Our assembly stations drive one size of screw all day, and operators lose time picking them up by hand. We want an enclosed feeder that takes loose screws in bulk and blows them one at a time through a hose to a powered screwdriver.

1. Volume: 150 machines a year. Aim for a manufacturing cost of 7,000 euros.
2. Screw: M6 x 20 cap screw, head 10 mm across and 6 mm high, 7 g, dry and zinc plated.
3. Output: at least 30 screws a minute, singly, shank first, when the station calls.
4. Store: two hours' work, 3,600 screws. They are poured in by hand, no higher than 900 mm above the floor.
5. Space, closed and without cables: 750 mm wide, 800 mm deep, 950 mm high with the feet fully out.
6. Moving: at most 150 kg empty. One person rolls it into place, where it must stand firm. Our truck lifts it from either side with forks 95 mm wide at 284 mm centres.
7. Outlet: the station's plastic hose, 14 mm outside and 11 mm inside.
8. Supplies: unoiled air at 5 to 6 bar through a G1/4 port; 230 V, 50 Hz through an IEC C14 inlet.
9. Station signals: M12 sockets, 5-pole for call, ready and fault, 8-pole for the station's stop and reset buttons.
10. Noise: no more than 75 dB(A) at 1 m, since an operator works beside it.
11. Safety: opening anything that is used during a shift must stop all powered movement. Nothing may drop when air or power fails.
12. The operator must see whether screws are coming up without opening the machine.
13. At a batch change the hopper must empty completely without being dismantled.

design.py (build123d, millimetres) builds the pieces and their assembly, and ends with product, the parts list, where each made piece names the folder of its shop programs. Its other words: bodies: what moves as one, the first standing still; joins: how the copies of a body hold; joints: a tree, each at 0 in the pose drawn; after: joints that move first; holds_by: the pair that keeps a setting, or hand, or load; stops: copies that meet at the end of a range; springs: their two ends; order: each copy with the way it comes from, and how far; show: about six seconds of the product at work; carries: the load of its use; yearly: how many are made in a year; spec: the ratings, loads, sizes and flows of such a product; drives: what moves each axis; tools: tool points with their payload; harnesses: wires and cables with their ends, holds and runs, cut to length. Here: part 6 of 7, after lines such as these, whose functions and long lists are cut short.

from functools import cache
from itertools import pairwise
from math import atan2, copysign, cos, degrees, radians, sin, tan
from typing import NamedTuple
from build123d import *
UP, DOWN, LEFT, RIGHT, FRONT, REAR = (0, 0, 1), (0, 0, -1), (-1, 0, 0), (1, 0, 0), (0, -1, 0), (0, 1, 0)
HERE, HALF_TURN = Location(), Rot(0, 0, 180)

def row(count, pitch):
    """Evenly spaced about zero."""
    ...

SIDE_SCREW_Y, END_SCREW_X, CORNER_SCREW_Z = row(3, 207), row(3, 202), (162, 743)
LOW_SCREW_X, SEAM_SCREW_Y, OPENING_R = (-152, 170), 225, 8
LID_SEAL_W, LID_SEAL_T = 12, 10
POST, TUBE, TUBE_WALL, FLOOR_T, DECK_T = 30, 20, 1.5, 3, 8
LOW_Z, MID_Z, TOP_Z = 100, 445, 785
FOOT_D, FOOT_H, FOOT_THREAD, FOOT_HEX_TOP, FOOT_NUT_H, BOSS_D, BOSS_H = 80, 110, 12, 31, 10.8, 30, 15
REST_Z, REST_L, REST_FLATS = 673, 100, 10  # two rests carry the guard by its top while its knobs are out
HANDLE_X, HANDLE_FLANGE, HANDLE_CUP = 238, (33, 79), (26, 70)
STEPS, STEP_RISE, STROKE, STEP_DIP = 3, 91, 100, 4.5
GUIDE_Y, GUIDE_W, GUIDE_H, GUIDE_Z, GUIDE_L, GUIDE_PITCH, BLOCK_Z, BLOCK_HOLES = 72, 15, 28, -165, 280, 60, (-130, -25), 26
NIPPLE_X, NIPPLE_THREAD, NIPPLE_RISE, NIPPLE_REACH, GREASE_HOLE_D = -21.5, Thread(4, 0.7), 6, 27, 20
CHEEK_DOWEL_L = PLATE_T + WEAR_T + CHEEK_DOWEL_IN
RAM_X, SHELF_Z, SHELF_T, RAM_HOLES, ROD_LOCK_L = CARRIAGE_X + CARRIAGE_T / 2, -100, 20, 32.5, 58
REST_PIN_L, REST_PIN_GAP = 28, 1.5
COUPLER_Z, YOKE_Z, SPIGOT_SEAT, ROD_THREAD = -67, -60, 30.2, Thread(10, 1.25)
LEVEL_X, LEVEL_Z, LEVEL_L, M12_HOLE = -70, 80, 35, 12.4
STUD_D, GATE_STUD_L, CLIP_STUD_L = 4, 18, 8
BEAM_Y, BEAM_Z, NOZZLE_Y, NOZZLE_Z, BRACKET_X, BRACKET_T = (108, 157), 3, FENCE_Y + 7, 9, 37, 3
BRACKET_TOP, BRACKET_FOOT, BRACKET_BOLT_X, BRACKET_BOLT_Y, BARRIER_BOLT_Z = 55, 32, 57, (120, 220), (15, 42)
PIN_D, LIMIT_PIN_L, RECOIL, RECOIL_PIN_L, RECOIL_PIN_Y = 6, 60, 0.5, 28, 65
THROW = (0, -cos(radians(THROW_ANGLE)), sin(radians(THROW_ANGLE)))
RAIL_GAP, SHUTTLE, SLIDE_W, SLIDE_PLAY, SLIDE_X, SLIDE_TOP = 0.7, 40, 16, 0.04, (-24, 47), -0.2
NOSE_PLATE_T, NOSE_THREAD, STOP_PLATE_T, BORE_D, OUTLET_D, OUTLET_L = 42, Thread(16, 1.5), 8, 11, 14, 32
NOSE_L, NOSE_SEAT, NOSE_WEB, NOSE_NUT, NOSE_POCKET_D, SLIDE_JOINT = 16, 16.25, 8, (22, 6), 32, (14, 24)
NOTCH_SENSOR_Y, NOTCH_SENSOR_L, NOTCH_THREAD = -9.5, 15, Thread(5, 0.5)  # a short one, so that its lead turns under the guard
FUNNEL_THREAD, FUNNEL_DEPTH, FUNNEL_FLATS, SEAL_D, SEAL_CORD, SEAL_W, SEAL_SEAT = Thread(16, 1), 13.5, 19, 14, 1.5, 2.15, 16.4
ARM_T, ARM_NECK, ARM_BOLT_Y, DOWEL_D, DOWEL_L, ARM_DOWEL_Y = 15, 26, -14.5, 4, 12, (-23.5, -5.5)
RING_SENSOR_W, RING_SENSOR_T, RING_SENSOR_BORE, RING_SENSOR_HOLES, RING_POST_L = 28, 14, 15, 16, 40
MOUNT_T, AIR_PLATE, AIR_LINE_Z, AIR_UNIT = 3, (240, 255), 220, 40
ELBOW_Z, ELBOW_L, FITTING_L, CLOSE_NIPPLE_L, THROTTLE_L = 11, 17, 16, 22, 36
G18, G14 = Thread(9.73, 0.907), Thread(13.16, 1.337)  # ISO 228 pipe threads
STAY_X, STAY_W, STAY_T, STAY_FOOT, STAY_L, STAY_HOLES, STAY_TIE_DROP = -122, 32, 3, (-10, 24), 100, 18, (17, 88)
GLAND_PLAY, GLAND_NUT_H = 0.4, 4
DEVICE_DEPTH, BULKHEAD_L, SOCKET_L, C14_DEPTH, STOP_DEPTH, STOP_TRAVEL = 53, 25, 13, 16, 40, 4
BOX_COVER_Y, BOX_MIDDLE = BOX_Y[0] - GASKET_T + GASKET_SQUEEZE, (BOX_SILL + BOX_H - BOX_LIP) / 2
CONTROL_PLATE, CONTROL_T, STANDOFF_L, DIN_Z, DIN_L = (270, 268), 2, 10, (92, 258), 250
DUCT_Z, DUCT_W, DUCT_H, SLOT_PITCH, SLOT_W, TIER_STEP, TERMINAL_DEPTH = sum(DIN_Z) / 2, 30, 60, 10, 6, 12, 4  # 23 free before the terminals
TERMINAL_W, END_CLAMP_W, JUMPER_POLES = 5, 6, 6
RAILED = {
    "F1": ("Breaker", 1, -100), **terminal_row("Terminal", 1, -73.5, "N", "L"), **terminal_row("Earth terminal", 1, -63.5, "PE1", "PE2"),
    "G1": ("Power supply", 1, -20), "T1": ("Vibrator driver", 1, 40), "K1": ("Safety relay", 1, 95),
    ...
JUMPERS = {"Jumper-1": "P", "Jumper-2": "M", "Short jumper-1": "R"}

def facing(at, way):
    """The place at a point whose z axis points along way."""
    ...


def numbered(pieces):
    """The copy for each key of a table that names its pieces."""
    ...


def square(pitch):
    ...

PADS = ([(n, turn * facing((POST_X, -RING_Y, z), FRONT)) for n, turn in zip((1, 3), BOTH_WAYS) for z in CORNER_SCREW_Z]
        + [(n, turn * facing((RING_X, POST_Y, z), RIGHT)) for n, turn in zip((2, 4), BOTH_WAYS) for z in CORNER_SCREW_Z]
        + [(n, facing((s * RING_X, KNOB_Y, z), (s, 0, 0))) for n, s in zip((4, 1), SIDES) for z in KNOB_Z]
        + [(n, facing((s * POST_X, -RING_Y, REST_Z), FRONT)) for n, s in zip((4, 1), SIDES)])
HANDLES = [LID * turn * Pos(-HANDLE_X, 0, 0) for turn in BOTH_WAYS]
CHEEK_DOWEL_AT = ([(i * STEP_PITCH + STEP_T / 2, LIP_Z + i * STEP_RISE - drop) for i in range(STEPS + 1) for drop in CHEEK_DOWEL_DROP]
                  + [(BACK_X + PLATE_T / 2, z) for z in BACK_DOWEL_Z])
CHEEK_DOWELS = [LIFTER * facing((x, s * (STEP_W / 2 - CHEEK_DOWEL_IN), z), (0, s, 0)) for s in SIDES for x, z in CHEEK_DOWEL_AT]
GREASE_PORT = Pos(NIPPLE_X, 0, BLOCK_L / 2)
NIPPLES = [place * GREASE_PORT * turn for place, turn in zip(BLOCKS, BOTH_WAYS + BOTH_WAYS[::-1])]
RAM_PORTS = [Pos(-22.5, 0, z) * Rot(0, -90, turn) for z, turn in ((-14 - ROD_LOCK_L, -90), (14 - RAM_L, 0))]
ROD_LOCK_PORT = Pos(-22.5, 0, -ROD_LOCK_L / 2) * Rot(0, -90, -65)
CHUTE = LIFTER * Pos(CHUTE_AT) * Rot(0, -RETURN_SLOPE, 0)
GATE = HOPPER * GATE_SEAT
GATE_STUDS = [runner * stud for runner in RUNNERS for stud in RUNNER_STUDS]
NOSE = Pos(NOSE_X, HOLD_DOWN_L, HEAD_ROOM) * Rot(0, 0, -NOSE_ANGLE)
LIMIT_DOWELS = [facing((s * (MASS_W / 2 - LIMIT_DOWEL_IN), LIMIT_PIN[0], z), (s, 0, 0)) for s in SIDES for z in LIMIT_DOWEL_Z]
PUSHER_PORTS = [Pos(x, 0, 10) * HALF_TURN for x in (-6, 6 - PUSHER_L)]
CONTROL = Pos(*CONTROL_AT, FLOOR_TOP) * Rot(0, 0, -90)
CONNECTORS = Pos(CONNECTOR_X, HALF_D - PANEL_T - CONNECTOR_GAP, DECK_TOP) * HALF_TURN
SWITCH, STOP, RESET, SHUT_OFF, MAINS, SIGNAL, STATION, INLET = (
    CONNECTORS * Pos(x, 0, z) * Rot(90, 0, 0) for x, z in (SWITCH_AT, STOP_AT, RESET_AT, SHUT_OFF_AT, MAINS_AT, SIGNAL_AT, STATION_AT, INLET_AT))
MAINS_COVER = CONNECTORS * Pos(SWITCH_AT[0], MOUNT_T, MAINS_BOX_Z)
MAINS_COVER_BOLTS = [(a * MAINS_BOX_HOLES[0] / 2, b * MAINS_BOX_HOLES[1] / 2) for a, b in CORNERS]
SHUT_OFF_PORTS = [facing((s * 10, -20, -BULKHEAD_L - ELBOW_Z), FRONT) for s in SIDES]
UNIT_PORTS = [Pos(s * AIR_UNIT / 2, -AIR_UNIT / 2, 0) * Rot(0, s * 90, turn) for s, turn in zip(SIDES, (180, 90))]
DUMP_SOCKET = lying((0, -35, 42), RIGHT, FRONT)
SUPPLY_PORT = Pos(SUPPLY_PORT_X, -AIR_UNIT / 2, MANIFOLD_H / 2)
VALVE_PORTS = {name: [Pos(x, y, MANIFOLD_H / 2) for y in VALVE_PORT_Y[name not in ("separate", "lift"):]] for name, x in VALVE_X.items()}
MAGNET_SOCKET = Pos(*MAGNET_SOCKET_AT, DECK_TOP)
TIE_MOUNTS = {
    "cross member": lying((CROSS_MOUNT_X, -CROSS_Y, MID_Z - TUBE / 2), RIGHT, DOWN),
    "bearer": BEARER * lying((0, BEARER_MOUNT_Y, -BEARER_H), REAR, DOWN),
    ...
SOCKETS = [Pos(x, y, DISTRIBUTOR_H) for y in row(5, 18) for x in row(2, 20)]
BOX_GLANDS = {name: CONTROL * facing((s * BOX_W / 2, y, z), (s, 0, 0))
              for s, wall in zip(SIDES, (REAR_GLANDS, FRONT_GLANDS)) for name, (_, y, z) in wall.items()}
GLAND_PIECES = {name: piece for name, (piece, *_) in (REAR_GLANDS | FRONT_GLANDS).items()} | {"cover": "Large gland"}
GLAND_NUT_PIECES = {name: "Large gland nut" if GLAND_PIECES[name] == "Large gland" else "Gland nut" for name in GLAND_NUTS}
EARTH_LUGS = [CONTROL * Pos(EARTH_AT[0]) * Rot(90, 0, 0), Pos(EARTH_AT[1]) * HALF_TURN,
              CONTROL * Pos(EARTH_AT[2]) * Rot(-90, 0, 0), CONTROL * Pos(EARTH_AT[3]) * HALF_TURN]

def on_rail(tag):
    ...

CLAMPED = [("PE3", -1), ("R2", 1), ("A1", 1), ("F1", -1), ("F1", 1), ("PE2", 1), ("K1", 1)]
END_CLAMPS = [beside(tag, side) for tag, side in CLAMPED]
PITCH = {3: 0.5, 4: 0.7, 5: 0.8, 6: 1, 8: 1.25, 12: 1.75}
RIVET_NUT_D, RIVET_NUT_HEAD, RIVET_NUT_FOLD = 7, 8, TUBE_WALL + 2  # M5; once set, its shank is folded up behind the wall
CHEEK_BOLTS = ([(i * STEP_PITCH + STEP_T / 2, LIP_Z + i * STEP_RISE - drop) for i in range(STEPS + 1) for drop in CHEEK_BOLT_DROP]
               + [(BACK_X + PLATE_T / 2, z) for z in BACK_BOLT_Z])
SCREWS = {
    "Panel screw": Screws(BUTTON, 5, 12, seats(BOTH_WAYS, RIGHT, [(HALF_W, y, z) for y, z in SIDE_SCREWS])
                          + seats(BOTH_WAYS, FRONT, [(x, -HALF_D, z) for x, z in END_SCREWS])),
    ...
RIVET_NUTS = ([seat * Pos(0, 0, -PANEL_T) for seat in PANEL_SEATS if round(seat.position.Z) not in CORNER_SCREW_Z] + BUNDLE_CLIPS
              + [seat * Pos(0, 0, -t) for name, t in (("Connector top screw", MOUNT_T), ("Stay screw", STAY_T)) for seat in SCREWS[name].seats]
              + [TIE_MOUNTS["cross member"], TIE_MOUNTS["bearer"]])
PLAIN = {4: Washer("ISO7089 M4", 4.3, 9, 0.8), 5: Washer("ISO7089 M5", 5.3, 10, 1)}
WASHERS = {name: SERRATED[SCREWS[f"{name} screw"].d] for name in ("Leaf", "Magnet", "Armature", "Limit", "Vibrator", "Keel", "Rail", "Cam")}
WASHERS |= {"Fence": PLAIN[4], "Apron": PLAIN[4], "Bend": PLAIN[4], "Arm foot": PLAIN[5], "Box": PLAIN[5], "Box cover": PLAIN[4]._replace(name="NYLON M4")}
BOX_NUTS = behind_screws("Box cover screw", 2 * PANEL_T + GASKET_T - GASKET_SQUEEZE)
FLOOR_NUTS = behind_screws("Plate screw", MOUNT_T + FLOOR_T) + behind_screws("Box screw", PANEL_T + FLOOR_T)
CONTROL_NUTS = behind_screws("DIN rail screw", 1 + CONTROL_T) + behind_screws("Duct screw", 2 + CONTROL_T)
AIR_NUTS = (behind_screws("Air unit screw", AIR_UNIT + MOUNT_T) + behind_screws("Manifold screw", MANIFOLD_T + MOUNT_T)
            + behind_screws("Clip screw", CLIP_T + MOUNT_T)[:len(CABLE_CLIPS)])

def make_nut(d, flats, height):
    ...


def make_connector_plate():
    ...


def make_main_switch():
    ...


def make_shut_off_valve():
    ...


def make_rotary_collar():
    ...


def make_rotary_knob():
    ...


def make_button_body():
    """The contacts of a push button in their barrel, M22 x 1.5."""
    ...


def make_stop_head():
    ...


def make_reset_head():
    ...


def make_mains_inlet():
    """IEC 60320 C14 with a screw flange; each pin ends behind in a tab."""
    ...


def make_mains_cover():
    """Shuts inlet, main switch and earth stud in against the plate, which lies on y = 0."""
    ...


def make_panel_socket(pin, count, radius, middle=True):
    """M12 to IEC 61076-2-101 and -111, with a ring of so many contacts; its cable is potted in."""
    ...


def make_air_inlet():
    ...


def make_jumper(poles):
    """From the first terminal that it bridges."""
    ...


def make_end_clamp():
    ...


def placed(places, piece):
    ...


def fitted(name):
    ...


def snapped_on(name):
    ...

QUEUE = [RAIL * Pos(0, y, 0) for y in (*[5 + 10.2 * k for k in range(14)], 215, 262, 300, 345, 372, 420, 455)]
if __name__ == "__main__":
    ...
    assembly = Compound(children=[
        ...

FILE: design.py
        *snapped_on("Fuse terminal"),  # Fuse terminal
        *snapped_on("Earth terminal"),  # Earth terminal
        *snapped_on("Terminal"),  # Terminal
        *placed([on_rail("P1"), on_rail("M1")], make_jumper(JUMPER_POLES)),  # Jumper
        on_rail("R1") * make_jumper(2),  # Short jumper-1
        *placed(END_CLAMPS, make_end_clamp()),  # End clamp

        CONNECTORS * make_connector_plate(),  # Connector plate-1
        *fitted("Connector plate screw"),  # Connector plate screw
        *fitted("Connector top screw"),  # Connector top screw
        SWITCH * make_main_switch(),  # Main switch-1
        SWITCH * make_rotary_collar(),  # Main switch head-1
        SWITCH * make_rotary_knob(),  # Main switch knob-1
        STOP * make_button_body(),  # Stop contacts-1
        STOP * make_stop_head(),  # Stop button-1
        RESET * make_button_body(),  # Reset contacts-1
        RESET * make_reset_head(),  # Reset button-1
        *placed([button * Pos(0, 0, -MOUNT_T - 5) for button in (STOP, RESET)], make_nut(22, 27, 5)),  # Panel nut
        SHUT_OFF * make_shut_off_valve(),  # Shut off valve-1
        SHUT_OFF * make_rotary_collar(),  # Shut off head-1
        SHUT_OFF * make_rotary_knob(),  # Shut off knob-1
        MAINS * make_mains_inlet(),  # Mains inlet-1
        MAINS_COVER * make_mains_cover(),  # Mains cover-1
        *fitted("Mains cover screw"),  # Mains cover screw
        *fitted("Inlet screw"),  # Inlet screw
        SIGNAL * make_panel_socket(1, 4, 2.5),  # Signal socket-1
        STATION * make_panel_socket(0.8, 7, 2.75),  # Station socket-1
        MAGNET_SOCKET * make_panel_socket(1.5, 3, 2.6, middle=False),  # Magnet socket-1
        *placed([socket * Pos(0, 0, -t - 4) for socket, t in ((SIGNAL, MOUNT_T), (STATION, MOUNT_T), (MAGNET_SOCKET, DECK_T))], make_nut(16, 19, 4)),  # Socket nut
        INLET * make_air_inlet(),  # Air inlet-1
        INLET * Pos(0, 0, -MOUNT_T - 5) * make_nut(20, 24, 5),  # Inlet nut-1
    ])

# ---------------------------------------------------------------- product

BLACK, YELLOW = "#202020 paint", "#d2b445 paint"
MADE = [  # material, finish, pieces
    ("mild steel S235", BLACK, ["Floor", "Post", "Side rail", "Deck rail", "Low end rail", "Middle end rail", "Top end rail", "Cross member",
                                "Pad", "Corner plate", "Foot boss", "Fork guide", "Eye arm", "Post cap", "Bearer", "Bearer leg"]),
    ("mild steel S235", "zinc steel", ["Deck", "Vibrator base", "Counterweight", "Limit plate", "Leaf clamp", "Sensor bracket"]),
    ("steel DC01", BLACK, ["Front panel", "Right panel", "Rear panel", "Left panel", "Service cover", "Side cover", "Guard wrap", "Guard top",
                           "Guard floor", "Lid", "Connector plate"]),
    ("steel DC01", YELLOW, ["Hatch frame"]),
    ("steel DC01", "light grey paint", ["Control box", "Front gland wall", "Rear gland wall", "Box cover"]),
    ("rubber EPDM", "black rubber", ["Box gasket"]),
    ("galvanised steel DX51D", "zinc steel", ["Air plate", "Control plate"]),
    ("acetal (POM)", "black plastic", ["Gate runner", "Apron", "Fence"]),
    ("UHMW-PE", "white plastic", ["Return liner", "Return bend"]),
    ("PC", "#404040 smoked clear", ["Window", "Hatch pane"]),
    ("stainless steel 304", "stainless steel", ["Hopper floor", "Hopper front", "Hopper back", "Hopper side", "Hopper deflector", "Transfer slide",
                                                "Return chute", "Plough", "Hold down", "Shim", "Front wear plate", "Rear wear plate", "Gate", "Emptying chute",
                                                "Separator shim", "Hopper baffle", "Gate grip"]),
    ("stainless steel 303", "stainless steel", ["Nozzle", "Funnel", "Floating joint"]),
    ("alloy steel 42CrMo4", "steel", ["Fixed step", "Moving step", "Left feed rail", "Right feed rail", "Separator body", "Separator slide",
                                      "Stripper", "Separator cap"]),
    ("aluminium 6061-T6", "aluminium", ["Long spacer", "Short spacer", "Carriage", "Back plate", "Front cheek", "Rear cheek", "Lifter lug",
                                        "Cylinder shelf", "Rail carrier", "Armature spacer", "Keel", "Arm foot", "Separator arm", "Nose plate",
                                        "Stop plate", "Ring sensor post"]),
    ("electrical steel M400-50A", "steel", ["Magnet core", "Armature"]),
    ("copper winding", "copper", ["Coil"]),
    ("cast epoxy", "black plastic", ["Coil resin"]),
    ("spring steel", "blackened steel", ["Drive leaf", "Isolating leaf"]),
    ("foam", "dark grey foam", ["Side lining", "Cover lining", "Front lining", "Rear lining", "Guard lining", "Lid lining"]),
    ("galvanised steel DX51D", "zinc steel", ["Cable stay"]),
]


def thread(male, d, pitch, z0, z1, place=HERE):
    return {"male": male, "d": d, "pitch": pitch, "from": list((place * Pos(0, 0, z0)).position), "to": list((place * Pos(0, 0, z1)).position)}


def bought(name, finish, grams, *threads):
    material = {"plastic": "PA6", "rubber": "rubber EPDM", "aluminium": "aluminium", "copper": "copper"}.get(finish.split()[-1], "steel")
    return {"bought": name, "finish": finish, "material": material, "grams": grams, "threads": list(threads)}


FOOT_UNIT = "levelling foot 80 with anchor holes, M12 x 80"
CASTOR_UNIT = "swivel castor, wheel 50 x 24, 75 kg"
HINGE_UNIT = "surface hinge 33 x 32"
LOCK_UNIT = "wing knob cam lock M16 with key, half turn, detented"
GUIDE_UNIT = "profile rail guide 15 x 280 with two square blocks"
LIFT_UNIT = "pneumatic cylinder ISO 15552 32 x 100, cushioned, for position sensing, with spring-applied rod lock 600 N"
PUSHER_UNIT = f"pneumatic cylinder ISO 6432 16 x {SHUTTLE}, for position sensing"
SWITCH_UNIT = "padlockable rotary head 22, red on yellow, detented"
SHUT_OFF_UNIT = "padlockable rotary head 22, blue, detented"
STOP_UNIT = "emergency stop switch 22, 2 NC 24 V, latching head 40"
RESET_UNIT = "illuminated push button switch 22, 1 NO 24 V, spring return"
UNIT_THREADS = [thread(False, *G14, 0, -12.5, port) for port in UNIT_PORTS]

PIECES = {name: {"folder": name.lower().replace(" ", "_"), "material": material, "finish": finish} for material, finish, names in MADE for name in names}
PIECES |= {name: {"bought": f"{s.standard} M{s.d}x{s.length}"} for name, s in SCREWS.items()}
PIECES |= {f"{kind} washer": bought(w.name, "blackened steel", w.grams) if w.grams else {"bought": w.name} for kind, w in WASHERS.items()}
PIECES |= {
    "Foot nut": {"bought": "ISO4032 M12"},
    **{f"{name} washer": {"bought": PLAIN[4].name} for name in ("Window", "Pane")},
    **{f"{name} nut": {"bought": "ISO10511 M4"} for name in ("Window", "Pane", "Gate", "Liner", "Interlock")},
    "Rod nut": {"bought": "ISO4035 M10x1.25"},
    "Sensor nut": {"bought": "ISO4035 M12x1"},
    "Slide nut": {"bought": "ISO4035 M6"},
    "Stop nut": {"bought": "ISO4035 M5"},
    "Stop screw": {"bought": "ISO4026 M5x20"},
    "Nozzle nut": {"bought": "ISO4035 M8x1"},
    "Notch sensor nut": {"bought": "ISO4035 M5x0.5"},
    "Nose nut": bought("cylinder nose nut M16 x 1.5, 22 across flats", "zinc steel", 10, thread(False, *NOSE_THREAD, 0, NOSE_NUT[1])),
    **{name: {"bought": f"ISO2338 {DOWEL_D}x{DOWEL_L}"} for name in ("Dowel", "Limit dowel")},
    "Cheek dowel": {"bought": f"ISO2338 {DOWEL_D}x{CHEEK_DOWEL_L}"},
    "Funnel seal": {"bought": f"ORING {SEAL_D}x{SEAL_CORD}", "material": "rubber NBR"},
    "Limit pin": bought(f"spring pin ISO 8752 {PIN_D} x {LIMIT_PIN_L}", "blackened steel", 8),

    "Recoil pin": bought(f"spring pin ISO 8752 {PIN_D} x {RECOIL_PIN_L}", "blackened steel", 4),
    "Rest pin": bought(f"spring pin ISO 8752 {PIN_D} x {REST_PIN_L}", "blackened steel", 4),
    "Hold down screw": bought("knurled thumb screw DIN 464 M4 x 8, with locking patch", "zinc steel", 8, thread(True, 4, PITCH[4], 0, -8)),
    "Gate stud": {"bought": f"STUD M{STUD_D}x{GATE_STUD_L}"},  # this and the next in the hardened grade that clinches into stainless sheet
    "Clip stud": {"bought": f"STUD M{STUD_D}x{CLIP_STUD_L}"},
    "Clip nut": {"bought": "ISO4032 M4"},
    "Workpiece": bought("fastener being fed, 6 x 20 with a 10 mm head", "zinc steel", 7) | {"prop": True},
    "Eye bolt": bought("eye bolt M8 x 11, eye 28", "blackened steel", 55, thread(True, 8, 1.25, 0, -11)),
    "Foot base": bought(FOOT_UNIT, "black plastic", 110),
    "Foot stem": bought(FOOT_UNIT, "zinc steel", 110, thread(True, FOOT_THREAD, 1.75, FOOT_HEX_TOP, FOOT_H)),
    "Castor plate": bought(CASTOR_UNIT, "blackened steel", 65),
    "Castor fork": bought(CASTOR_UNIT, "blackened steel", 130),
    "Castor wheel": bought(CASTOR_UNIT, "black plastic", 50),
    "Knob": bought("knob 18 x 24 with shoulder 9 x 3 and stud M5 x 12", "black plastic", 11, thread(True, 5, 0.8, -3, -15)),
    "Guard rest": bought(f"hexagon spacer M5 x {REST_L}, {REST_FLATS} across flats, male and female", "zinc steel", 68, thread(True, 5, PITCH[5], 0, -10)),
    "Lid seal": bought(f"self-adhesive soft foam strip {LID_SEAL_W} x {LID_SEAL_T}, 2200 long", "dark grey foam", 6) | {"material": "foam"},
    "Handle": bought("recessed snap-in handle 79 x 33 with undercut grip", "black plastic", 16),
    "Hinge base": bought(HINGE_UNIT, BLACK, 25),
    "Hinge leaf": bought(HINGE_UNIT, BLACK, 18),
    "Lock housing": bought(LOCK_UNIT, "chrome", 16, thread(True, 16, 1, 0, -8)),
    "Lock knob": bought(LOCK_UNIT, BLACK, 45, thread(False, 4, 0.7, -10.9, -1)),
    "Lock nut": bought("panel nut M16 x 1", "zinc steel", 4, thread(False, 16, 1, 0, 4)),
    "Lock cam": bought("cam tongue 24, square 6", "zinc steel", 9),
    "Guide rail": bought(GUIDE_UNIT, "steel", 400),
    "Guide block": bought(GUIDE_UNIT, "steel", 180, *[thread(False, 4, 0.7, 0, -6.5, facing((-GUIDE_H, y, z), LEFT)) for y, z in square(BLOCK_HOLES)],
                          thread(False, *NIPPLE_THREAD, 0, -6, GREASE_PORT)),
    "Grease nipple": bought("elbow grease nipple M4 with long neck, cone head", "zinc steel", 9, thread(True, *NIPPLE_THREAD, 0, -4.5)),
    "Lift cylinder": bought(LIFT_UNIT, "aluminium", 920, *[thread(False, 6, 1, 0, -16, Pos(x, y)) for x, y in square(RAM_HOLES)],
                            *[thread(False, *G18, 0, -8.5, port) for port in RAM_PORTS], thread(False, 5, PITCH[5], 0, -6, ROD_LOCK_PORT)),
    "Lift rod": bought(LIFT_UNIT, "chrome", 250, thread(True, *ROD_THREAD, 26, 48)),
    "Separator cylinder": bought(PUSHER_UNIT, "aluminium", 75, thread(True, *NOSE_THREAD, 0, NOSE_L, Rot(0, 90, 0)),
                                 *[thread(False, 5, 0.8, 0, -5, port) for port in PUSHER_PORTS]),
    "Separator rod": bought(PUSHER_UNIT, "chrome", 28, thread(True, 6, 1, 22 + SHUTTLE, 38 + SHUTTLE, Rot(0, 90, 0))),
    "Slide joint": bought("floating joint M6", "zinc steel", 23, thread(True, 6, PITCH[6], 0, -10),
                          thread(False, 6, PITCH[6], SLIDE_JOINT[1], SLIDE_JOINT[1] - 12)),
    "Lift throttle": bought("straight one-way throttle G1/8 with swivel body, push-in 6", "chrome", 26, thread(True, *G18, 0, -6)),
    "Lift elbow": bought("swivel elbow G1/8 with sealing ring, push-in 6", "chrome", 16, thread(True, *G18, 0, -6)),
    "Rod lock elbow": bought("swivel elbow M5 with sealing ring, push-in 4", "chrome", 6, thread(True, 5, 0.8, 0, -4)),
    "Separator throttle": bought("one-way throttle elbow M5, push-in 4", "chrome", 9, thread(True, 5, 0.8, 0, -4)),
    "Blow elbow": bought("elbow with needle throttle G1/8, push-in 6", "chrome", 22, thread(True, *G18, 0, -6)),
    "Nozzle elbow": bought("elbow with needle throttle M5, push-in 4", "chrome", 9, thread(True, 5, 0.8, 0, -4)),
    "Lift sensor": bought("cylinder sensor 24 V with slot clamp and lead", "black plastic", 3),
    "Separator sensor": bought("cylinder sensor 24 V with snap clip 18 and lead", "black plastic", 4),
    "Level sensor": bought("diffuse light sensor M12 x 1, 24 V, pluggable", "chrome", 25, thread(True, 12, 1, -10, LEVEL_L)),
    "Interlock": bought("RFID-coded safety sensor 24 V, on at 10, off at 15, pluggable", "yellow plastic", 35),
    "Interlock tag": bought("coded RFID tag 26 x 12 x 16, for bonding", "yellow plastic", 7),
    "Notch sensor": bought("inductive sensor M5 x 0.5, 24 V, flush, range 2.5", "chrome", 3, thread(True, *NOTCH_THREAD, 0, NOTCH_SENSOR_L)),
    "Light barrier": bought("fork light barrier 50, 24 V", BLACK, 80,
                            *[thread(False, 4, 0.7, 0, -8.5, facing((BRACKET_X, 0, z), RIGHT)) for z in BARRIER_BOLT_Z]),
    "Ring sensor": bought(f"inductive ring sensor {RING_SENSOR_BORE}, 24 V, flat housing", "blue plastic", 40),
    "Hose coupling": bought("push-in coupling 14 with collet clip", "black plastic", 18),
    "Coil former": bought("bobbin for EI 66 laminations, stack 22", "black plastic", 7) | {"material": "PA6-GF30 V0"},
    "Filter regulator": bought("filter regulator G1/4 with gauge, 0.5 to 8 bar", "aluminium", 280, *UNIT_THREADS),
    "Dump valve": bought("soft-start and dump valve G1/4, 24 V 2 W", "aluminium", 240, *UNIT_THREADS, thread(False, 3, PITCH[3], 0, -7, DUMP_SOCKET)),
    "Valve plug": bought("moulded valve plug, form B, with suppressor", "black plastic", 14),
    "Close nipple": bought(f"close nipple G1/4 x {CLOSE_NIPPLE_L}, coated with sealant", "chrome", 14, thread(True, *G14, *row(2, CLOSE_NIPPLE_L))),
    "Pressure switch": bought("pressure sensor on branch module G1/4, 24 V", "aluminium", 170, *UNIT_THREADS),
    "Valve manifold": bought("valve manifold with a 5/3 pressure-centre, a 5/2, a normally closed 3/2 and two 2/2 valves, 24 V 5 W", "aluminium", 700,
                             thread(False, *G14, 0, -12.5, SUPPLY_PORT),
                             *[thread(False, *G18, 0, -8.5, port) for ports in VALVE_PORTS.values() for port in ports]),
    "Supply elbow": bought("swivel elbow G1/4 with sealing ring, push-in 8", "chrome", 24, thread(True, *G14, 0, -6)),
    "Supply fitting": bought("straight fitting G1/4 with sealing ring, push-in 8", "chrome", 16, thread(True, *G14, 0, -6)),
    "Large fitting": bought("straight fitting G1/8 with sealing ring, push-in 6", "chrome", 10, thread(True, *G18, 0, -6)),
    "Small fitting": bought("straight fitting G1/8 with sealing ring, push-in 4", "chrome", 9, thread(True, *G18, 0, -6)),
    "Hose grommet": bought("grommet for a 28 hole in 3 mm", "black rubber", 3),
    "Deck grommet": bought("grommet for a 20 hole in 8 mm", "black rubber", 3),
    "Front edge strip": bought("edge protection strip for 1.5 mm sheet, 710 long", "black rubber", 10),
    "Rear edge strip": bought("edge protection strip for 3 mm sheet, 300 long", "black rubber", 6),
    "Tie mount": bought("cable tie saddle 20 x 14, for a screw of 5", "black plastic", 1.5),
    "Cable clip": bought("P-clip 6", "black plastic", 1),
    "Bundle clip": bought("P-clip 12.5", "black plastic", 1),
    "Panel clip": bought("P-clip 11.5", "black plastic", 1),
    "Lead clip": bought("P-clip 5", "black plastic", 1),
    "Small clip": bought("P-clip 4", "black plastic", 1),
    "Hose clip": bought("P-clip 6", "black plastic", 1),
    "Supply clip": bought("P-clip 8", "black plastic", 1),
    "Distributor": bought("junction box 24 V, 10 sockets M8, with trunk cable", "black plastic", 115, *[thread(False, 8, 1, 0, -7, s) for s in SOCKETS]),
    "Sensor plug": bought("cable plug M8, 3-pole", "black plastic", 4, thread(True, 8, 1, 0, -6)),
    "Socket cap": bought("blanking cap M8 x 1", "black plastic", 1, thread(True, 8, 1, 0, -6)),
    **{f"{name} nut": {"bought": "CLINCH M4"} for name in ("Box", "Air plate", "Control plate")},
    "Floor nut": {"bought": "CLINCH M5"},
    "Mount nut": {"bought": "CLINCH M5"},
    "Rivet nut": bought("blind rivet nut M5, knurled, small countersunk head, grip 0.5 to 3", "zinc steel", 1.4, thread(False, 5, PITCH[5], -RIVET_NUT_FOLD, -10)),
    "Earth stud": {"bought": "STUD M5x12"},
    "Inlet earth stud": {"bought": "STUD M5x20"},
    "Earth nut": {"bought": "ISO4032 M5"},
    "Standoff": {"bought": f"STANDOFF M4x{STANDOFF_L}"},
    "Gland": {"bought": "GLAND M12"},
    "Small gland": bought("cable gland M12 x 1.5 with reducing seal, for 2 to 5", "grey plastic", 4, thread(True, 12, 1.5, 0, -8)),
    "Large gland": bought("cable gland M16 x 1.5, for 4 to 8", "grey plastic", 8, thread(True, 16, 1.5, 0, -8)),
    "Gland nut": bought("gland lock nut M12 x 1.5", "grey plastic", 1, thread(False, 12, 1.5, 0, GLAND_NUT_H)),
    "Large gland nut": bought("gland lock nut M16 x 1.5", "grey plastic", 1.5, thread(False, 16, 1.5, 0, GLAND_NUT_H)),
    "DIN rail": bought(f"DIN rail 35 x 7.5 x {DIN_L}", "zinc steel", 90),
    "Cable duct": bought(f"slotted cable duct {DUCT_W} x {DUCT_H} x {DIN_L}", "grey plastic", 60),
    "Duct lid": bought(f"cable duct lid {DUCT_W} x {DIN_L}", "grey plastic", 20) | {"flexible": True},
    "Earth lug": bought("earth ring lug M5 with toothed lock washer", "zinc steel", 2),
    "Breaker": bought("circuit breaker 2-pole 230 V 6 A", "light grey plastic", 220),
    "Power supply": bought("power supply 230 V to 24 V 60 W", "light grey plastic", 200),
    "Vibrator driver": bought("vibrator driver 230 V 1 A, fused, amplitude and frequency (35 to 70 Hz) adjustable", "dark grey plastic", 380),
    "Controller": bought("controller 24 V 8 W, 14 inputs, 10 outputs", "dark grey plastic", 420),
    "Safety relay": bought("safety relay 24 V 2 W, three two-channel inputs, two semiconductor outputs", "yellow plastic", 260),
    "Earth terminal": bought("earth terminal block 2.5 mm2", "green plastic", 11),
    "Fuse terminal": bought("fuse terminal block with fuse T 2 A", "black plastic", 18),
    "Terminal": bought("four-conductor terminal block 2.5 mm2, 500 V", "grey plastic", 13),
    "Jumper": bought(f"terminal jumper, {JUMPER_POLES}-pole", "copper", 3.5),
    "Short jumper": bought("terminal jumper, 2-pole", "copper", 1),
    "End clamp": bought("snap-on end clamp for DIN rail", "grey plastic", 5),
    "Main switch": bought("main switch 2-pole 230 V 16 A, 22 mm neck", "dark grey plastic", 110, thread(True, 22, 1.5, -MOUNT_T, 7)),
    "Main switch head": bought(SWITCH_UNIT, "yellow plastic", 18, thread(False, 22, 1.5, 0, 9)),
    "Main switch knob": bought(SWITCH_UNIT, "red plastic", 12),
    "Stop contacts": bought(STOP_UNIT, "yellow plastic", 25, thread(True, 22, 1.5, 0, -16)),
    "Stop button": bought(STOP_UNIT, "red plastic", 15),
    "Reset contacts": bought(RESET_UNIT, "black plastic", 22, thread(True, 22, 1.5, 0, -16)),
    "Reset button": bought(RESET_UNIT, "blue plastic", 3),
    "Panel nut": bought("panel nut M22 x 1.5", "zinc steel", 9, thread(False, 22, 1.5, 0, 5)),
    "Shut off valve": bought("3/2 shut-off valve G1/4, 22 mm neck", "aluminium", 170, thread(True, 22, 1.5, -MOUNT_T, 7),
                             *[thread(False, *G14, 0, -12.5, port) for port in SHUT_OFF_PORTS]),
    "Shut off head": bought(SHUT_OFF_UNIT, "black plastic", 18, thread(False, 22, 1.5, 0, 9)),
    "Shut off knob": bought(SHUT_OFF_UNIT, "blue plastic", 12),
    "Mains inlet": bought("IEC 60320 C14 mains inlet 230 V 10 A, screw flange", "black plastic", 12),
    "Mains cover": bought("insulating enclosure 160 x 80 x 85 with rim seal and M4 inserts", "light grey plastic", 190,
                          *[thread(False, 4, PITCH[4], 0, 9, facing((x, 0, z), REAR)) for x, z in MAINS_COVER_BOLTS]) | {"material": "ABS V0"},
    **{f"{name} socket": bought(f"panel socket M12 {kind}, M16, with cable", "chrome", 25, thread(True, 16, 1.5, 0, -SOCKET_L), thread(False, 12, 1, 8, -1))
       for name, kind in (("Signal", "5-pole"), ("Station", "8-pole"), ("Magnet", "S-coded, 2-pole with earthed shell, 630 V 16 A"))},
    "Air inlet": bought("bulkhead fitting G1/4, M20", "chrome", 60, thread(True, 20, 1.5, 0, -BULKHEAD_L), thread(False, *G14, 8, -4.5),
                        thread(False, *G14, -BULKHEAD_L, 12.5 - BULKHEAD_L)),
    "Inlet nut": bought("panel nut M20 x 1.5", "zinc steel", 7, thread(False, 20, 1.5, 0, 5)),
    "Socket nut": bought("panel nut M16 x 1.5", "zinc steel", 4, thread(False, 16, 1.5, 0, 4)),
}
for name in ("Panel screw", "Side cover screw", "Lid screw", "Window screw", "Pane screw", "Hinge screw", "Hatch screw", "Castor screw"):
    PIECES[name]["finish"] = "blackened steel"
for name in ("Drive leaf", "Isolating leaf"):
    PIECES[name]["flexible"] = True


def copies(name, *numbers):
    return [f"{name}-{n}" for n in numbers]


def every(name, count=None):
    return copies(name, *range(1, (count or len(SCREWS[name].seats)) + 1))


def one(*names):
    return [f"{name}-1" for name in names]


def way_of(place, way=UP):
    return [round(v, 6) for v in (place * Pos(way)).position - place.position]


def put(what, way=UP, travel=60):
    return {"put": [what] if isinstance(what, str) else what, "from": list(way), "travel": travel}


def group(name, first, *steps):
    return {"group": name, "steps": [{"put": [first] if isinstance(first, str) else first}, *steps]}


def along_axes(name, places, travel, numbers=()):
    """One step for each direction that these copies come from."""
    ways = {}
    for n, place in enumerate(places, 1):
        if n in numbers or not numbers:
            ways.setdefault(tuple(way_of(place)), []).append(f"{name}-{n}")
    return [put(names, way, travel) for way, names in ways.items()]


def screw_in(name, *numbers):
    screws, kind = SCREWS[name], name.removesuffix(" screw")
    first = along_axes(f"{kind} washer", screws.seats, screws.length + 2, numbers) if kind in WASHERS else []
    return first + along_axes(name, screws.seats, screws.length + 2, numbers)


def with_washers(kind, *numbers):
    numbers = numbers or range(1, len(SCREWS[f"{kind} screw"].seats) + 1)
    return copies(f"{kind} washer", *numbers) + copies(f"{kind} screw", *numbers)


def into_box(name, place, way):
    """Through the mouth of the control box, and onto its seat from inside."""
    off = Vector(way) * 30
    across = (CONTROL * Pos(0, -50, BOX_MIDDLE)).position - place.position - off
    return {"put": [name], "path": [list(off), list(across), [-150, 0, 0]]}


def earth_point(number, *names):
    ways = {"stud": DOWN, "lug": UP, "nut": UP}
    return [put(f"Earth {name}-{number}", way_of(EARTH_LUGS[number - 1], ways[name]), 20) for name in names or ways]


def tie_mounts(*names):
    return [step for n, (name, place) in enumerate(TIE_MOUNTS.items(), 1) if name in names
            for step in (put(f"Tie mount-{n}", way_of(place), 15), *screw_in("Mount screw", n))]


def under_deck(side, drop, *names):
    """In from that side, and up onto their seats."""
    return [{"put": [name], "path": [[0, 0, -drop], list(Vector(side) * 170)]} for name in names]


def from_both(name, way, numbers=(1, 2), travel=60):
    return [put(f"{name}-{n}", [s * v for v in way], travel) for n, s in zip(numbers, (1, -1))]


SIDE_RAILS = [("Side rail", 1, 2), ("Deck rail", 1, 2), ("Side rail", 3, 4)]
END_RAILS = ["Low end rail", "Middle end rail", "Top end rail"]
RAILED_COPIES = numbered({tag: piece for tag, (piece, *_) in RAILED.items()})
GLAND_COPIES, GLAND_NUT_COPIES = numbered(GLAND_PIECES), numbered(GLAND_NUT_PIECES)
ON_DIN_RAILS = {RAILED_COPIES[tag]: rail + 1 for tag, (_, rail, _) in RAILED.items()}
ON_DIN_RAILS |= {f"End clamp-{n}": RAILED[tag][1] + 1 for n, (tag, _) in enumerate(CLAMPED, 1)}
# These hold the front panel while the separator is fitted and wired
FIRST_PANEL_SCREWS = [n for n, seat in enumerate(SCREWS["Panel screw"].seats, 1)
                      if tuple(way_of(seat)) == FRONT and round(seat.position.X) in (*END_SCREW_X, *LOW_SCREW_X)]
LAST_PANEL_SCREWS = [n for n, _ in enumerate(SCREWS["Panel screw"].seats, 1) if n not in FIRST_PANEL_SCREWS]


def rail_under(nut):
    """The copy in which a rivet nut sits."""
    if tuple(way_of(nut)) == DOWN:
        return "Bearer-1" if nut is TIE_MOUNTS["bearer"] else f"Cross member-{1 + (nut.position.Y > 0)}"
    ring, x, y = (LOW_Z, MID_Z, TOP_Z).index(round(nut.position.Z)), way_of(nut)[0], nut.position.Y
    return f"{SIDE_RAILS[ring][0]}-{SIDE_RAILS[ring][1 + (x < 0)]}" if x else f"{END_RAILS[ring]}-{1 + (y > 0)}"


WELDS = [  # MAG on the frame, TIG on guard, control box, hopper, gate and hold down
    *[("Floor-1", other) for other in every("Post", 4) + every("Corner plate", 4) + every("Fork guide", 4) + one("Eye arm")
      + every("Side rail", 2) + every("Low end rail", 2)],
    *[(f"{name}-{n}", f"Post-{post}") for name, right, left in SIDE_RAILS for n, posts in ((right, (1, 2)), (left, (3, 4))) for post in posts],
    *[(f"{name}-{n}", f"Post-{post}") for name in END_RAILS for n, posts in ((1, (1, 4)), (2, (2, 3))) for post in posts],
    *[(member, rail) for member in every("Cross member", 2) for rail in every("Deck rail", 2)],
    *[pair for leg, member in zip(every("Bearer leg", 2), every("Cross member", 2))
      for pair in ((leg, "Floor-1"), (leg, member), ("Bearer-1", leg), ("Bearer-1", member))],
    *zip(every("Post cap", 4), every("Post", 4)),
    *[(f"Pad-{n}", f"Post-{post}") for n, (post, _) in enumerate(PADS, 1)],
    *zip(every("Foot boss", 4), every("Corner plate", 4)),
    *[("Guard wrap-1", other) for other in one("Guard top", "Guard floor")],
    *[("Control box-1", other) for other in one("Front gland wall", "Rear gland wall")],
    *[("Hopper floor-1", other) for other in one("Hopper front", "Hopper back", "Hopper deflector")],
    *[("Hopper side-1", other) for other in one("Hopper front", "Hopper deflector")],
    *[("Hopper baffle-1", other) for other in one("Hopper front", "Hopper back", "Hopper deflector")],
    ("Gate-1", "Gate grip-1"), ("Hold down-1", "Plough-1"),
]
DOWELS_IN = {f"{side} cheek-1": every("Cheek dowel", len(CHEEK_DOWELS))[k * len(CHEEK_DOWEL_AT):][:len(CHEEK_DOWEL_AT)]
             for k, side in enumerate(("Front", "Rear"))}

FRAME_ORDER = [
    group("frame", "Floor-1",
          *along_axes("Floor nut", FLOOR_NUTS, 10), put(every("Post", 4)),
          *[step for name, right, left in SIDE_RAILS for step in from_both(name, RIGHT, (right, left))],
          put(every("Bearer leg", 2)), put(every("Cross member", 2)), put("Bearer-1"),
          *[step for name in END_RAILS for step in from_both(name, FRONT)],
          *[put(f"Pad-{n}", way_of(place)) for n, (_, place) in enumerate(PADS, 1)], put(every("Post cap", 4)),
          put(every("Corner plate", 4), DOWN), put(every("Foot boss", 4), DOWN), put("Eye arm-1", DOWN), put(every("Fork guide", 4), DOWN),
          *along_axes("Rivet nut", RIVET_NUTS, 15),
          *[put([f"Castor {part}-{n}" for part in ("plate", "fork", "wheel")], DOWN) for n in range(1, 5)], *screw_in("Castor screw"),
          *[step for n in range(1, 5) for step in (group(f"foot {n}", [f"Foot base-{n}", f"Foot stem-{n}"], put(f"Foot nut-{n}")), put(f"@foot {n}", DOWN))],
          put("Eye bolt-1")),
    {"put": ["@frame"]},
]
SERVICES_ORDER = [
    *tie_mounts("cross member", "bearer"), *earth_point(2, "stud"),
    group("air set", "Air plate-1",
          *along_axes("Air plate nut", AIR_NUTS, 10), put("Mount nut-1", REAR, 10), *tie_mounts("air plate"),
          group("service unit", "Dump valve-1", *from_both("Close nipple", LEFT), put("Filter regulator-1", LEFT), put("Pressure switch-1", RIGHT)),
          *[put(name, FRONT) for name in ("@service unit", "Valve manifold-1", "Hose grommet-1")],
          *screw_in("Air unit screw"), *screw_in("Manifold screw"), *from_both("Supply elbow", LEFT, (2, 3)),
          put(copies("Supply fitting", 3) + every("Lift throttle", 2) + one("Large fitting") + every("Small fitting", 4), UP, 20)),
    {"put": ["@air set"], "path": [[0, 0, 25], [0, -140, 0]]}, {"put": every("Plate screw"), "path": [[0, 0, 12], [0, -38, 0], [0, 0, 16], [0, -70, 0]]},
    group("box", "Control box-1",
          put("Front gland wall-1", FRONT), put("Rear gland wall-1", REAR), put(every("Standoff", 4), RIGHT),
          *[into_box(f"Box nut-{n}", nut, way_of(nut)) for n, nut in enumerate(BOX_NUTS, 1)],
          *earth_point(4, "stud"),
          *[step for name, gland in BOX_GLANDS.items()
            for step in (put(GLAND_COPIES[name], way_of(gland), 30), into_box(GLAND_NUT_COPIES[name], gland, way_of(gland, DOWN)))]),
    {"put": ["@box"], "path": [[20, -20, 5], [0, 0, 720]]},
    *[into_box(name, seat, UP) for n, seat in enumerate(SCREWS["Box screw"].seats, 1) for name in with_washers("Box", n)],
    group("controls", "Control plate-1",
          *along_axes("Control plate nut", CONTROL_NUTS, 10), *earth_point(1),
          put(every("DIN rail", 2) + one("Cable duct"), LEFT, 130), *screw_in("DIN rail screw"), *screw_in("Duct screw"),
          *[put(name, LEFT, 130) for name in ON_DIN_RAILS], put(list(JUMPERS), LEFT, 130)),
    put("@controls", LEFT, 160), *screw_in("Control plate screw"),
    *[{"put": [f"Earth {name}-4"], "path": [[0, 0, 50], [-150, 0, 0]]} for name in ("lug", "nut")], *earth_point(2, "lug", "nut"),
    *under_deck(FRONT, 40, "Cable stay-1", *copies("Stay screw", 1, 2)), *under_deck(REAR, STAY_L + 15, "Cable stay-2", *copies("Stay screw", 3, 4)),
    put("Deck-1", RIGHT, 560), put(every("Deck screw"), DOWN, 40), put(every("Bearer screw"), DOWN, 70),
    put(every("Deck grommet", 2)), put("Magnet socket-1"), put("Socket nut-3", DOWN, 20), *under_deck(FRONT, 40, "Tie mount-3", "Mount screw-3"),
    put(every("Cable clip", 3), REAR, 15), *screw_in("Clip screw", 1, 2, 3),
    put("Distributor-1"), *screw_in("Distributor screw"), put("Socket cap-1"),
    group("connectors", "Connector plate-1",
          put(copies("Clip stud", 4, 5), REAR, 20), {"put": one("Rear edge strip"), "in_place": "opened"},
          put(one("Mains inlet", "Air inlet", "Signal socket", "Station socket"), REAR), *screw_in("Inlet screw"),
          *[put(one(f"{name} contacts", f"{name} button"), REAR) for name in ("Stop", "Reset")],
          put(one("Inlet nut") + every("Socket nut", 2) + every("Panel nut", 2), FRONT, 100),
          put(every("Panel clip", 2), FRONT, 25), put(copies("Clip nut", 4, 5), FRONT, 25),
          put("Inlet earth stud-1", REAR, 25), *[put(f"Earth {name}-{n}", FRONT, 25) for n in (5, 6) for name in ("lug", "nut")],
          put(one("Main switch", "Shut off valve", "Supply elbow"), FRONT, 100),
          *[put(one(f"{name} head", f"{name} knob"), REAR) for name in ("Main switch", "Shut off")], put(every("Supply fitting", 2), DOWN, 15),
          group("mains cover", "Mains cover-1", put(GLAND_COPIES["cover"], DOWN, 30), put(GLAND_NUT_COPIES["cover"], UP, 30)),
          put("@mains cover", FRONT, 100), *screw_in("Mains cover screw")),
    {"put": ["@connectors"], "path": [[0, 0, 3], [0, -70, 0], [0, 0, 340]]}, *screw_in("Connector plate screw"), *screw_in("Connector top screw"),
]
LIFTER_ORDER = [
    group("lifter", "Back plate-1",
          put(copies("Dowel", 3, 4), LEFT), put(every("Guide rail", 2), LEFT), *screw_in("Guide screw"),
          *[step for n, nipple in enumerate(NIPPLES, 1)
            for step in (group(f"block {n}", f"Guide block-{n}", put(f"Grease nipple-{n}", way_of(nipple), 20)), put(f"@block {n}", UP, GUIDE_L))],
          put("Carriage-1", LEFT), *screw_in("Block screw"),
          put("Moving step-3", LEFT), *screw_in("Top step screw"),
          put(every("Short spacer", 2), LEFT), put("Moving step-2", LEFT), *screw_in("Middle step screw"),
          put(every("Long spacer", 2), LEFT), put("Moving step-1", LEFT), *screw_in("Low step screw"),
          group("front cheek", "Front cheek-1", put(DOWELS_IN["Front cheek-1"] + ["Rest pin-1"], FRONT, 30), put("Front wear plate-1", REAR)),
          put("@front cheek", FRONT), put(every("Fixed step", STEPS + 1), REAR, 210), put(every("Cheek screw")[:len(CHEEK_BOLTS)], FRONT, 25),
          # The rear dowels are driven one by one from outside, and only then are the screws of both cheeks tightened
          put("Rear wear plate-1", REAR), put("Rear cheek-1", REAR), put(DOWELS_IN["Rear cheek-1"] + ["Rest pin-2"], REAR, 30),
          put(every("Cheek screw")[len(CHEEK_BOLTS):], REAR, 25),
          *from_both("Lifter lug", FRONT), *screw_in("Lug screw"), *tie_mounts("lug")),
    put("@lifter", UP, 700), *screw_in("Lifter screw"), *tie_mounts("cheek", "under cheek"),
    group("ram", one("Lift cylinder", "Lift rod"),
          put("Cylinder shelf-1"), *screw_in("Cylinder screw"), put("Rod nut-1"), put("Floating joint-1"),
          put(every("Lift elbow", 2) + one("Rod lock elbow"), LEFT), put(every("Lift sensor", 2), FRONT)),
    {"put": ["@ram"], "path": [[40, 0, 0], [0, 0, -13], [100, 0, 0], [0, 0, 20], [120, 0, 0]]}, *screw_in("Shelf screw"),
    put(copies("Sensor plug", 7, 8, 9)),
    group("spout", "Emptying chute-1", put("Clip stud-3", RIGHT, 20), put("Supply clip-1", LEFT), put("Clip nut-3", LEFT)),
    {"put": ["@spout"], "path": [[0, 0, -20], [0, 360, 0]]}, *screw_in("Emptying chute screw"),
    group("hopper", "Hopper floor-1",
          put(every("Gate stud", len(GATE_STUDS)), way_of(GATE), 20), group("front wall", "Hopper front-1", put(every("Clip stud", 2), REAR, 20)),
          put("@front wall", FRONT), put("Hopper back-1", REAR), put("Hopper side-1", RIGHT), put("Hopper deflector-1", UP, 380),
          put("Hopper baffle-1", UP, 220), put("Level sensor-1", REAR), *from_both("Sensor nut", REAR), put("Interlock-1", FRONT), *screw_in("Hatch interlock screw"),
          put(every("Interlock nut", 2), REAR),
          group("gate", "Gate-1", put("Gate grip-1", way_of(GATE, DOWN)), *from_both("Gate runner", REAR)),
          *[put(names, way_of(GATE, DOWN)) for names in ("@gate", every("Gate nut", len(GATE_STUDS)))]),
    put("@hopper", UP, 400), *screw_in("Hopper screw"),
    {"put": one("Return bend"), "path": [[0, -13.3, 0], [30, 0, 0], [0, 0, 280]]}, *screw_in("Bend screw"),
]

RAIL_ORDER = [
    group("vibrator", "Counterweight-1",
          *along_axes("Limit dowel", LIMIT_DOWELS, 15),
          group("coil", "Coil former-1", {"put": one("Coil"), "in_place": "wound"}, {"put": one("Coil resin"), "in_place": "poured"}),
          group("magnet", "Magnet core-1", put("@coil", FRONT)), put("@magnet"), *screw_in("Magnet screw"), put("Earth lug-7"), *screw_in("Earth screw"),
          put("Cable clip-4"), *screw_in("Clip screw", 4),
          put("Drive leaf-1", THROW), put("Leaf clamp-1", THROW), put("Drive leaf-2", REAR), put("Leaf clamp-2", REAR),
          *screw_in("Leaf screw", 1, 2, 3, 4),
          group("carrier", "Rail carrier-1", put("Limit pin-1", RIGHT), put("Armature spacer-1", DOWN), put("Armature-1", DOWN),
                *screw_in("Armature screw")),
          put("@carrier", RIGHT, 80), *from_both("Leaf clamp", THROW, (3, 4)), *screw_in("Leaf screw", 5, 6, 7, 8),
          *from_both("Limit plate", LEFT), *screw_in("Limit screw"),
          *from_both("Isolating leaf", FRONT), *from_both("Leaf clamp", FRONT, (7, 8)), *screw_in("Leaf screw", 13, 14, 15, 16),
          group("sole", "Vibrator base-1", put(every("Recoil pin", 2))),
          put("@sole", DOWN), *from_both("Leaf clamp", FRONT, (5, 6)), *screw_in("Leaf screw", 9, 10, 11, 12),
          group("feed rail", "Left feed rail-1",
                *[put(name, RIGHT) for name in one("Keel", "Shim", "Right feed rail")], *screw_in("Rail screw"),
                put("Fence-1", RIGHT), *screw_in("Fence screw"), put("Apron-1", LEFT), *screw_in("Apron screw"),
                *[put(every("Workpiece", len(QUEUE))[k::2]) for k in (0, 1)]),
          put("@feed rail"), *screw_in("Keel screw")),
    {"put": ["@vibrator"], "path": [[0, 0, 2], [0, -470, 0]]},
    *[put(name, UP, 340) for name in with_washers("Vibrator", 1)],
    *[{"put": [name], "path": [[0, 0, 22], [0, y, 0]]} for n, y in ((2, 150), (3, 150), (4, -150)) for name in with_washers("Vibrator", n)],
    group("return", "Return chute-1", put("Return liner-1", way_of(CHUTE)), *screw_in("Liner screw"), put(every("Liner nut", 2), way_of(CHUTE, DOWN))),
    {"put": ["@return"], "path": [[0, -3, 0], [0, 0, 250]]}, *screw_in("Chute screw"),
    group("hold down", "Hold down-1", put("Plough-1", way_of(NOSE, LEFT))),
    {"put": ["@hold down"], "path": [[0, 0, 70], [0, 70, 0], [0, 0, 140]]}, *screw_in("Hold down screw"),
    group("arm", "Separator arm-1", put(copies("Dowel", 1, 2)), put("Arm foot-1", DOWN), *screw_in("Arm screw"), *tie_mounts("arm", "post")),
    {"put": ["@arm"], "path": [[0, 0, 2], [0, -110, 0]]}, *screw_in("Arm foot screw"),
    put("Transfer slide-1", UP, 170), *screw_in("Transfer screw"),
    group("sensors", "Sensor bracket-1", put(every("Light barrier", 2), LEFT), *screw_in("Barrier screw")),
    {"put": ["@sensors"], "path": [[8, 0, 3], [0, 0, 340]]}, *screw_in("Bracket screw"),
    put("Nozzle nut-1"), put("Nozzle-1", RIGHT), put("Nozzle elbow-1", RIGHT),
]
WIRING_ORDER = [
    put("Valve plug-1", FRONT, 25), *screw_in("Valve plug screw"),
    *under_deck(FRONT, 40, *every("Bundle clip", 2), *every("Bundle screw")),
    put(copies("Lead clip", 3, 4), FRONT), put(every("Clip nut", 2), FRONT),
    {"put": every("Small clip", 2) + one("Hose clip") + every("Lead clip", 2), "path": [[0, -15, 0], [0, 0, 15], [0, -60, 0]]},
    *screw_in("Clip screw", 5, 6, 7, 8, 9),
]
SKIN_ORDER = [
    group("front", "Front panel-1", {"put": one("Front edge strip"), "in_place": "opened"}, put("Front lining-1", REAR)),
    put("@front", FRONT), *screw_in("Panel screw", *FIRST_PANEL_SCREWS),
    group("separator", "Separator body-1",
          group("pusher", one("Separator cylinder", "Separator rod"),
                *[put(name, RIGHT, 90) for name in one("Nose plate", "Nose nut", "Slide nut", "Slide joint", "Separator slide")]),
          put("@pusher", LEFT, 130), *screw_in("Nose plate screw"), put(every("Separator throttle", 2)),
          put(every("Separator sensor", 2), FRONT), *tie_mounts("under nose", "behind nose"),
          put("Stop plate-1", RIGHT), *screw_in("Stop plate screw"), put("Stop screw-1", RIGHT), put("Stop nut-1", RIGHT),
          group("cap", "Separator cap-1", put("Stripper-1", DOWN), *screw_in("Stripper screw")),
          put("@cap"), *screw_in("Cap screw"), put(one("Blow elbow", "Notch sensor")), put("Notch sensor nut-1"),
          group("outlet", "Funnel-1", put("Funnel seal-1")), put("@outlet", DOWN),
          put("Hose coupling-1", DOWN), put("Interlock-2", FRONT), *screw_in("Guard interlock screw")),
    *[{"put": [name], "path": [[0, 0, 7], [0, -70, 0]]} for name in ("Separator shim-1", "@separator")], *screw_in("Separator screw"),
    *[put(name, DOWN) for name in one("Ring sensor post", "Ring sensor")], *screw_in("Ring sensor screw"),
    put(every("Sensor plug", 6), UP, 20),
    # The box is shut when all its wires are in and tested, and then the rest of the skin goes on
    put("Duct lid-1", LEFT, 130), put("Box gasket-1", LEFT),
    group("box cover", "Box cover-1", *earth_point(3)), put("@box cover", LEFT), *screw_in("Box cover screw"),
    group("right", "Right panel-1", put(copies("Side lining", 1, 2), LEFT)), put("@right", RIGHT, 25),
    group("rear", "Rear panel-1", put("Rear lining-1", FRONT)), put("@rear", REAR),
    group("left", "Left panel-1", put("Side lining-3", RIGHT)), put("@left", LEFT), *from_both("Service cover", FRONT),
    group("side cover", "Side cover-1", put("Cover lining-1", RIGHT)), put("@side cover", LEFT),
    *screw_in("Panel screw", *LAST_PANEL_SCREWS), *screw_in("Side cover screw"), put(every("Guard rest", 2), FRONT),
    group("guard", "Guard wrap-1", put("Guard top-1"), put("Guard floor-1", DOWN), put("Guard lining-1", REAR, 190), put("Interlock tag-2", DOWN)),
    put("@guard", FRONT, 150), put(copies("Knob", 1, 2), LEFT), put(copies("Knob", 3, 4), RIGHT),
    group("lid", "Lid-1",
          put(one("Lid lining", "Lid seal"), DOWN),
          put("Window-1", DOWN), *screw_in("Window screw"), put(every("Window washer", 8), DOWN), put(every("Window nut", 8), DOWN),
          *[put(f"Handle-{n}") | {"turn": {"at": (handle * Pos(HANDLE_FLANGE[0] / 2, 0, 0)).position, "axis": way_of(handle, REAR), "angle": 88}}
            for n, handle in enumerate(HANDLES, 1)],
          group("hatch", "Hatch frame-1",
                put(one("Lock housing", "Lock knob")), put("Lock nut-1", DOWN),
                put("Hatch pane-1", DOWN), *screw_in("Pane screw"), put(every("Pane washer", 4), DOWN), put(every("Pane nut", 4), DOWN),
                put("Interlock tag-1", DOWN), *[put([f"Hinge base-{n}", f"Hinge leaf-{n}"]) for n in (1, 2)], *screw_in("Hatch screw")),
          put("@hatch"), *screw_in("Hinge screw"), put("Lock cam-1", DOWN), *screw_in("Cam screw")),
    put("@lid"), *screw_in("Lid screw"),
]


# ---------------------------------------------------------------- wiring

# Mains, 230 V 0.6 A from the C14 inlet: main switch Q1, a cable of 3 x 1.5 between two glands, 6 A breaker F1, terminals L and N, and in 1 mm2 the
#   24 V supply G1 and the vibrator driver T1. These wires lie at the upper rail, and none in the duct. T1 feeds the magnet (0.2 A) by 3 x 0.75,
#   through an S-coded M12 socket in the deck, so that the vibrator comes out with its own lead.
# Earth: from the inlet to the stud of the connector plate, on to the earth terminals, and from them to control plate, box, box cover, frame and
#   driver, and by the third core of the magnet's cable to the vibrator. 0 V is bonded to it at the supply (PELV, IEC 60204-1).
# 24 V, 1.2 A of the supply's 2.5: the 2 A fuse F2 guards the thinnest lead (0.14 mm2) and the 2 A contacts of the 8-pole plugs.
#   The controller A1 drives the manifold's six solenoids (Q1 to Q6), the driver (Q7), the station's ready and fault lines (Q8, Q9) and the reset
#   lamp (Q10). It reads the distributor's sockets (I1 to I10), level sensor (I11), station's call (I12), safety relay (I13) and driver (I14).
# Safety: lid, panels and covers are screwed on. Stop button, hatch interlock and guard interlock go to the safety relay K1 on two channels each;
#   it drops the dump valve and the driver's enable until a reset. The station's socket puts the operator's stop button in series with the
#   feeder's own, and his reset button in parallel. The leads that sensors and sockets come with are cut to length.
# Air, 6 bar from the G1/4 inlet: shut-off, filter regulator, dump valve, pressure switch, manifold, in 8 mm hose; from there two 6 mm hoses to
#   the lift cylinder, two 4 mm to the separator cylinder, 6 mm to the blow port and 4 mm to the reject nozzle, each with a throttle.
#   The lift's rod lock has a 3/2 valve of its own and a 4 mm hose. At a stop this vents, the lock's spring grips the rod, the lift's 5/3 valve
#   centres and both ends of the cylinder vent through it and the dump valve: the steps stay where they are, with no air behind them.
#   After a reset the soft start fills both ends through that centre, where the air bears 68 N of the steps' 89. Only when the pressure switch
#   has read 3.5 bar for a second is the lock released, and then one end let out through its throttle: the first stroke is as slow as any other.


class Cable(NamedTuple):
    """It leaves the control box by the gland of its name. A core is its net, pin at the far end, colour, terminal in the box and amps."""
    count: int
    mm2: float
    d: float
    to: str
    cores: list


EARTH = "green-yellow"
DIN_47100 = ["white", "brown", "green", "yellow", "grey", "pink"]
TRUNK_COLOURS = ["white", "green", "yellow", "grey", "pink", "red", "black", "violet", "grey-pink", "red-blue"]
SOLENOIDS = ["SEPARATE", "BLOW", "LIFT UP", "LIFT DOWN", "UNLOCK", "REJECT"]
# On the distributor's sockets in turn, each with the diameter of its lead
SENSORS = {"slide in": 3, "slide out": 3, "notch": 3, "ring": 3.5, "queue low": 3.5, "queue full": 3.5, "pressure": 3.5, "lift top": 3, "lift bottom": 3}


def interlock_cores(name, *terminals):
    return [(net, pin, colour, terminal, 0.03) for net, pin, colour, terminal in
            zip(("+24V", f"{name} 1", "0V", f"{name} 2"), "1234", ("brown", "white", "blue", "black"), terminals)]
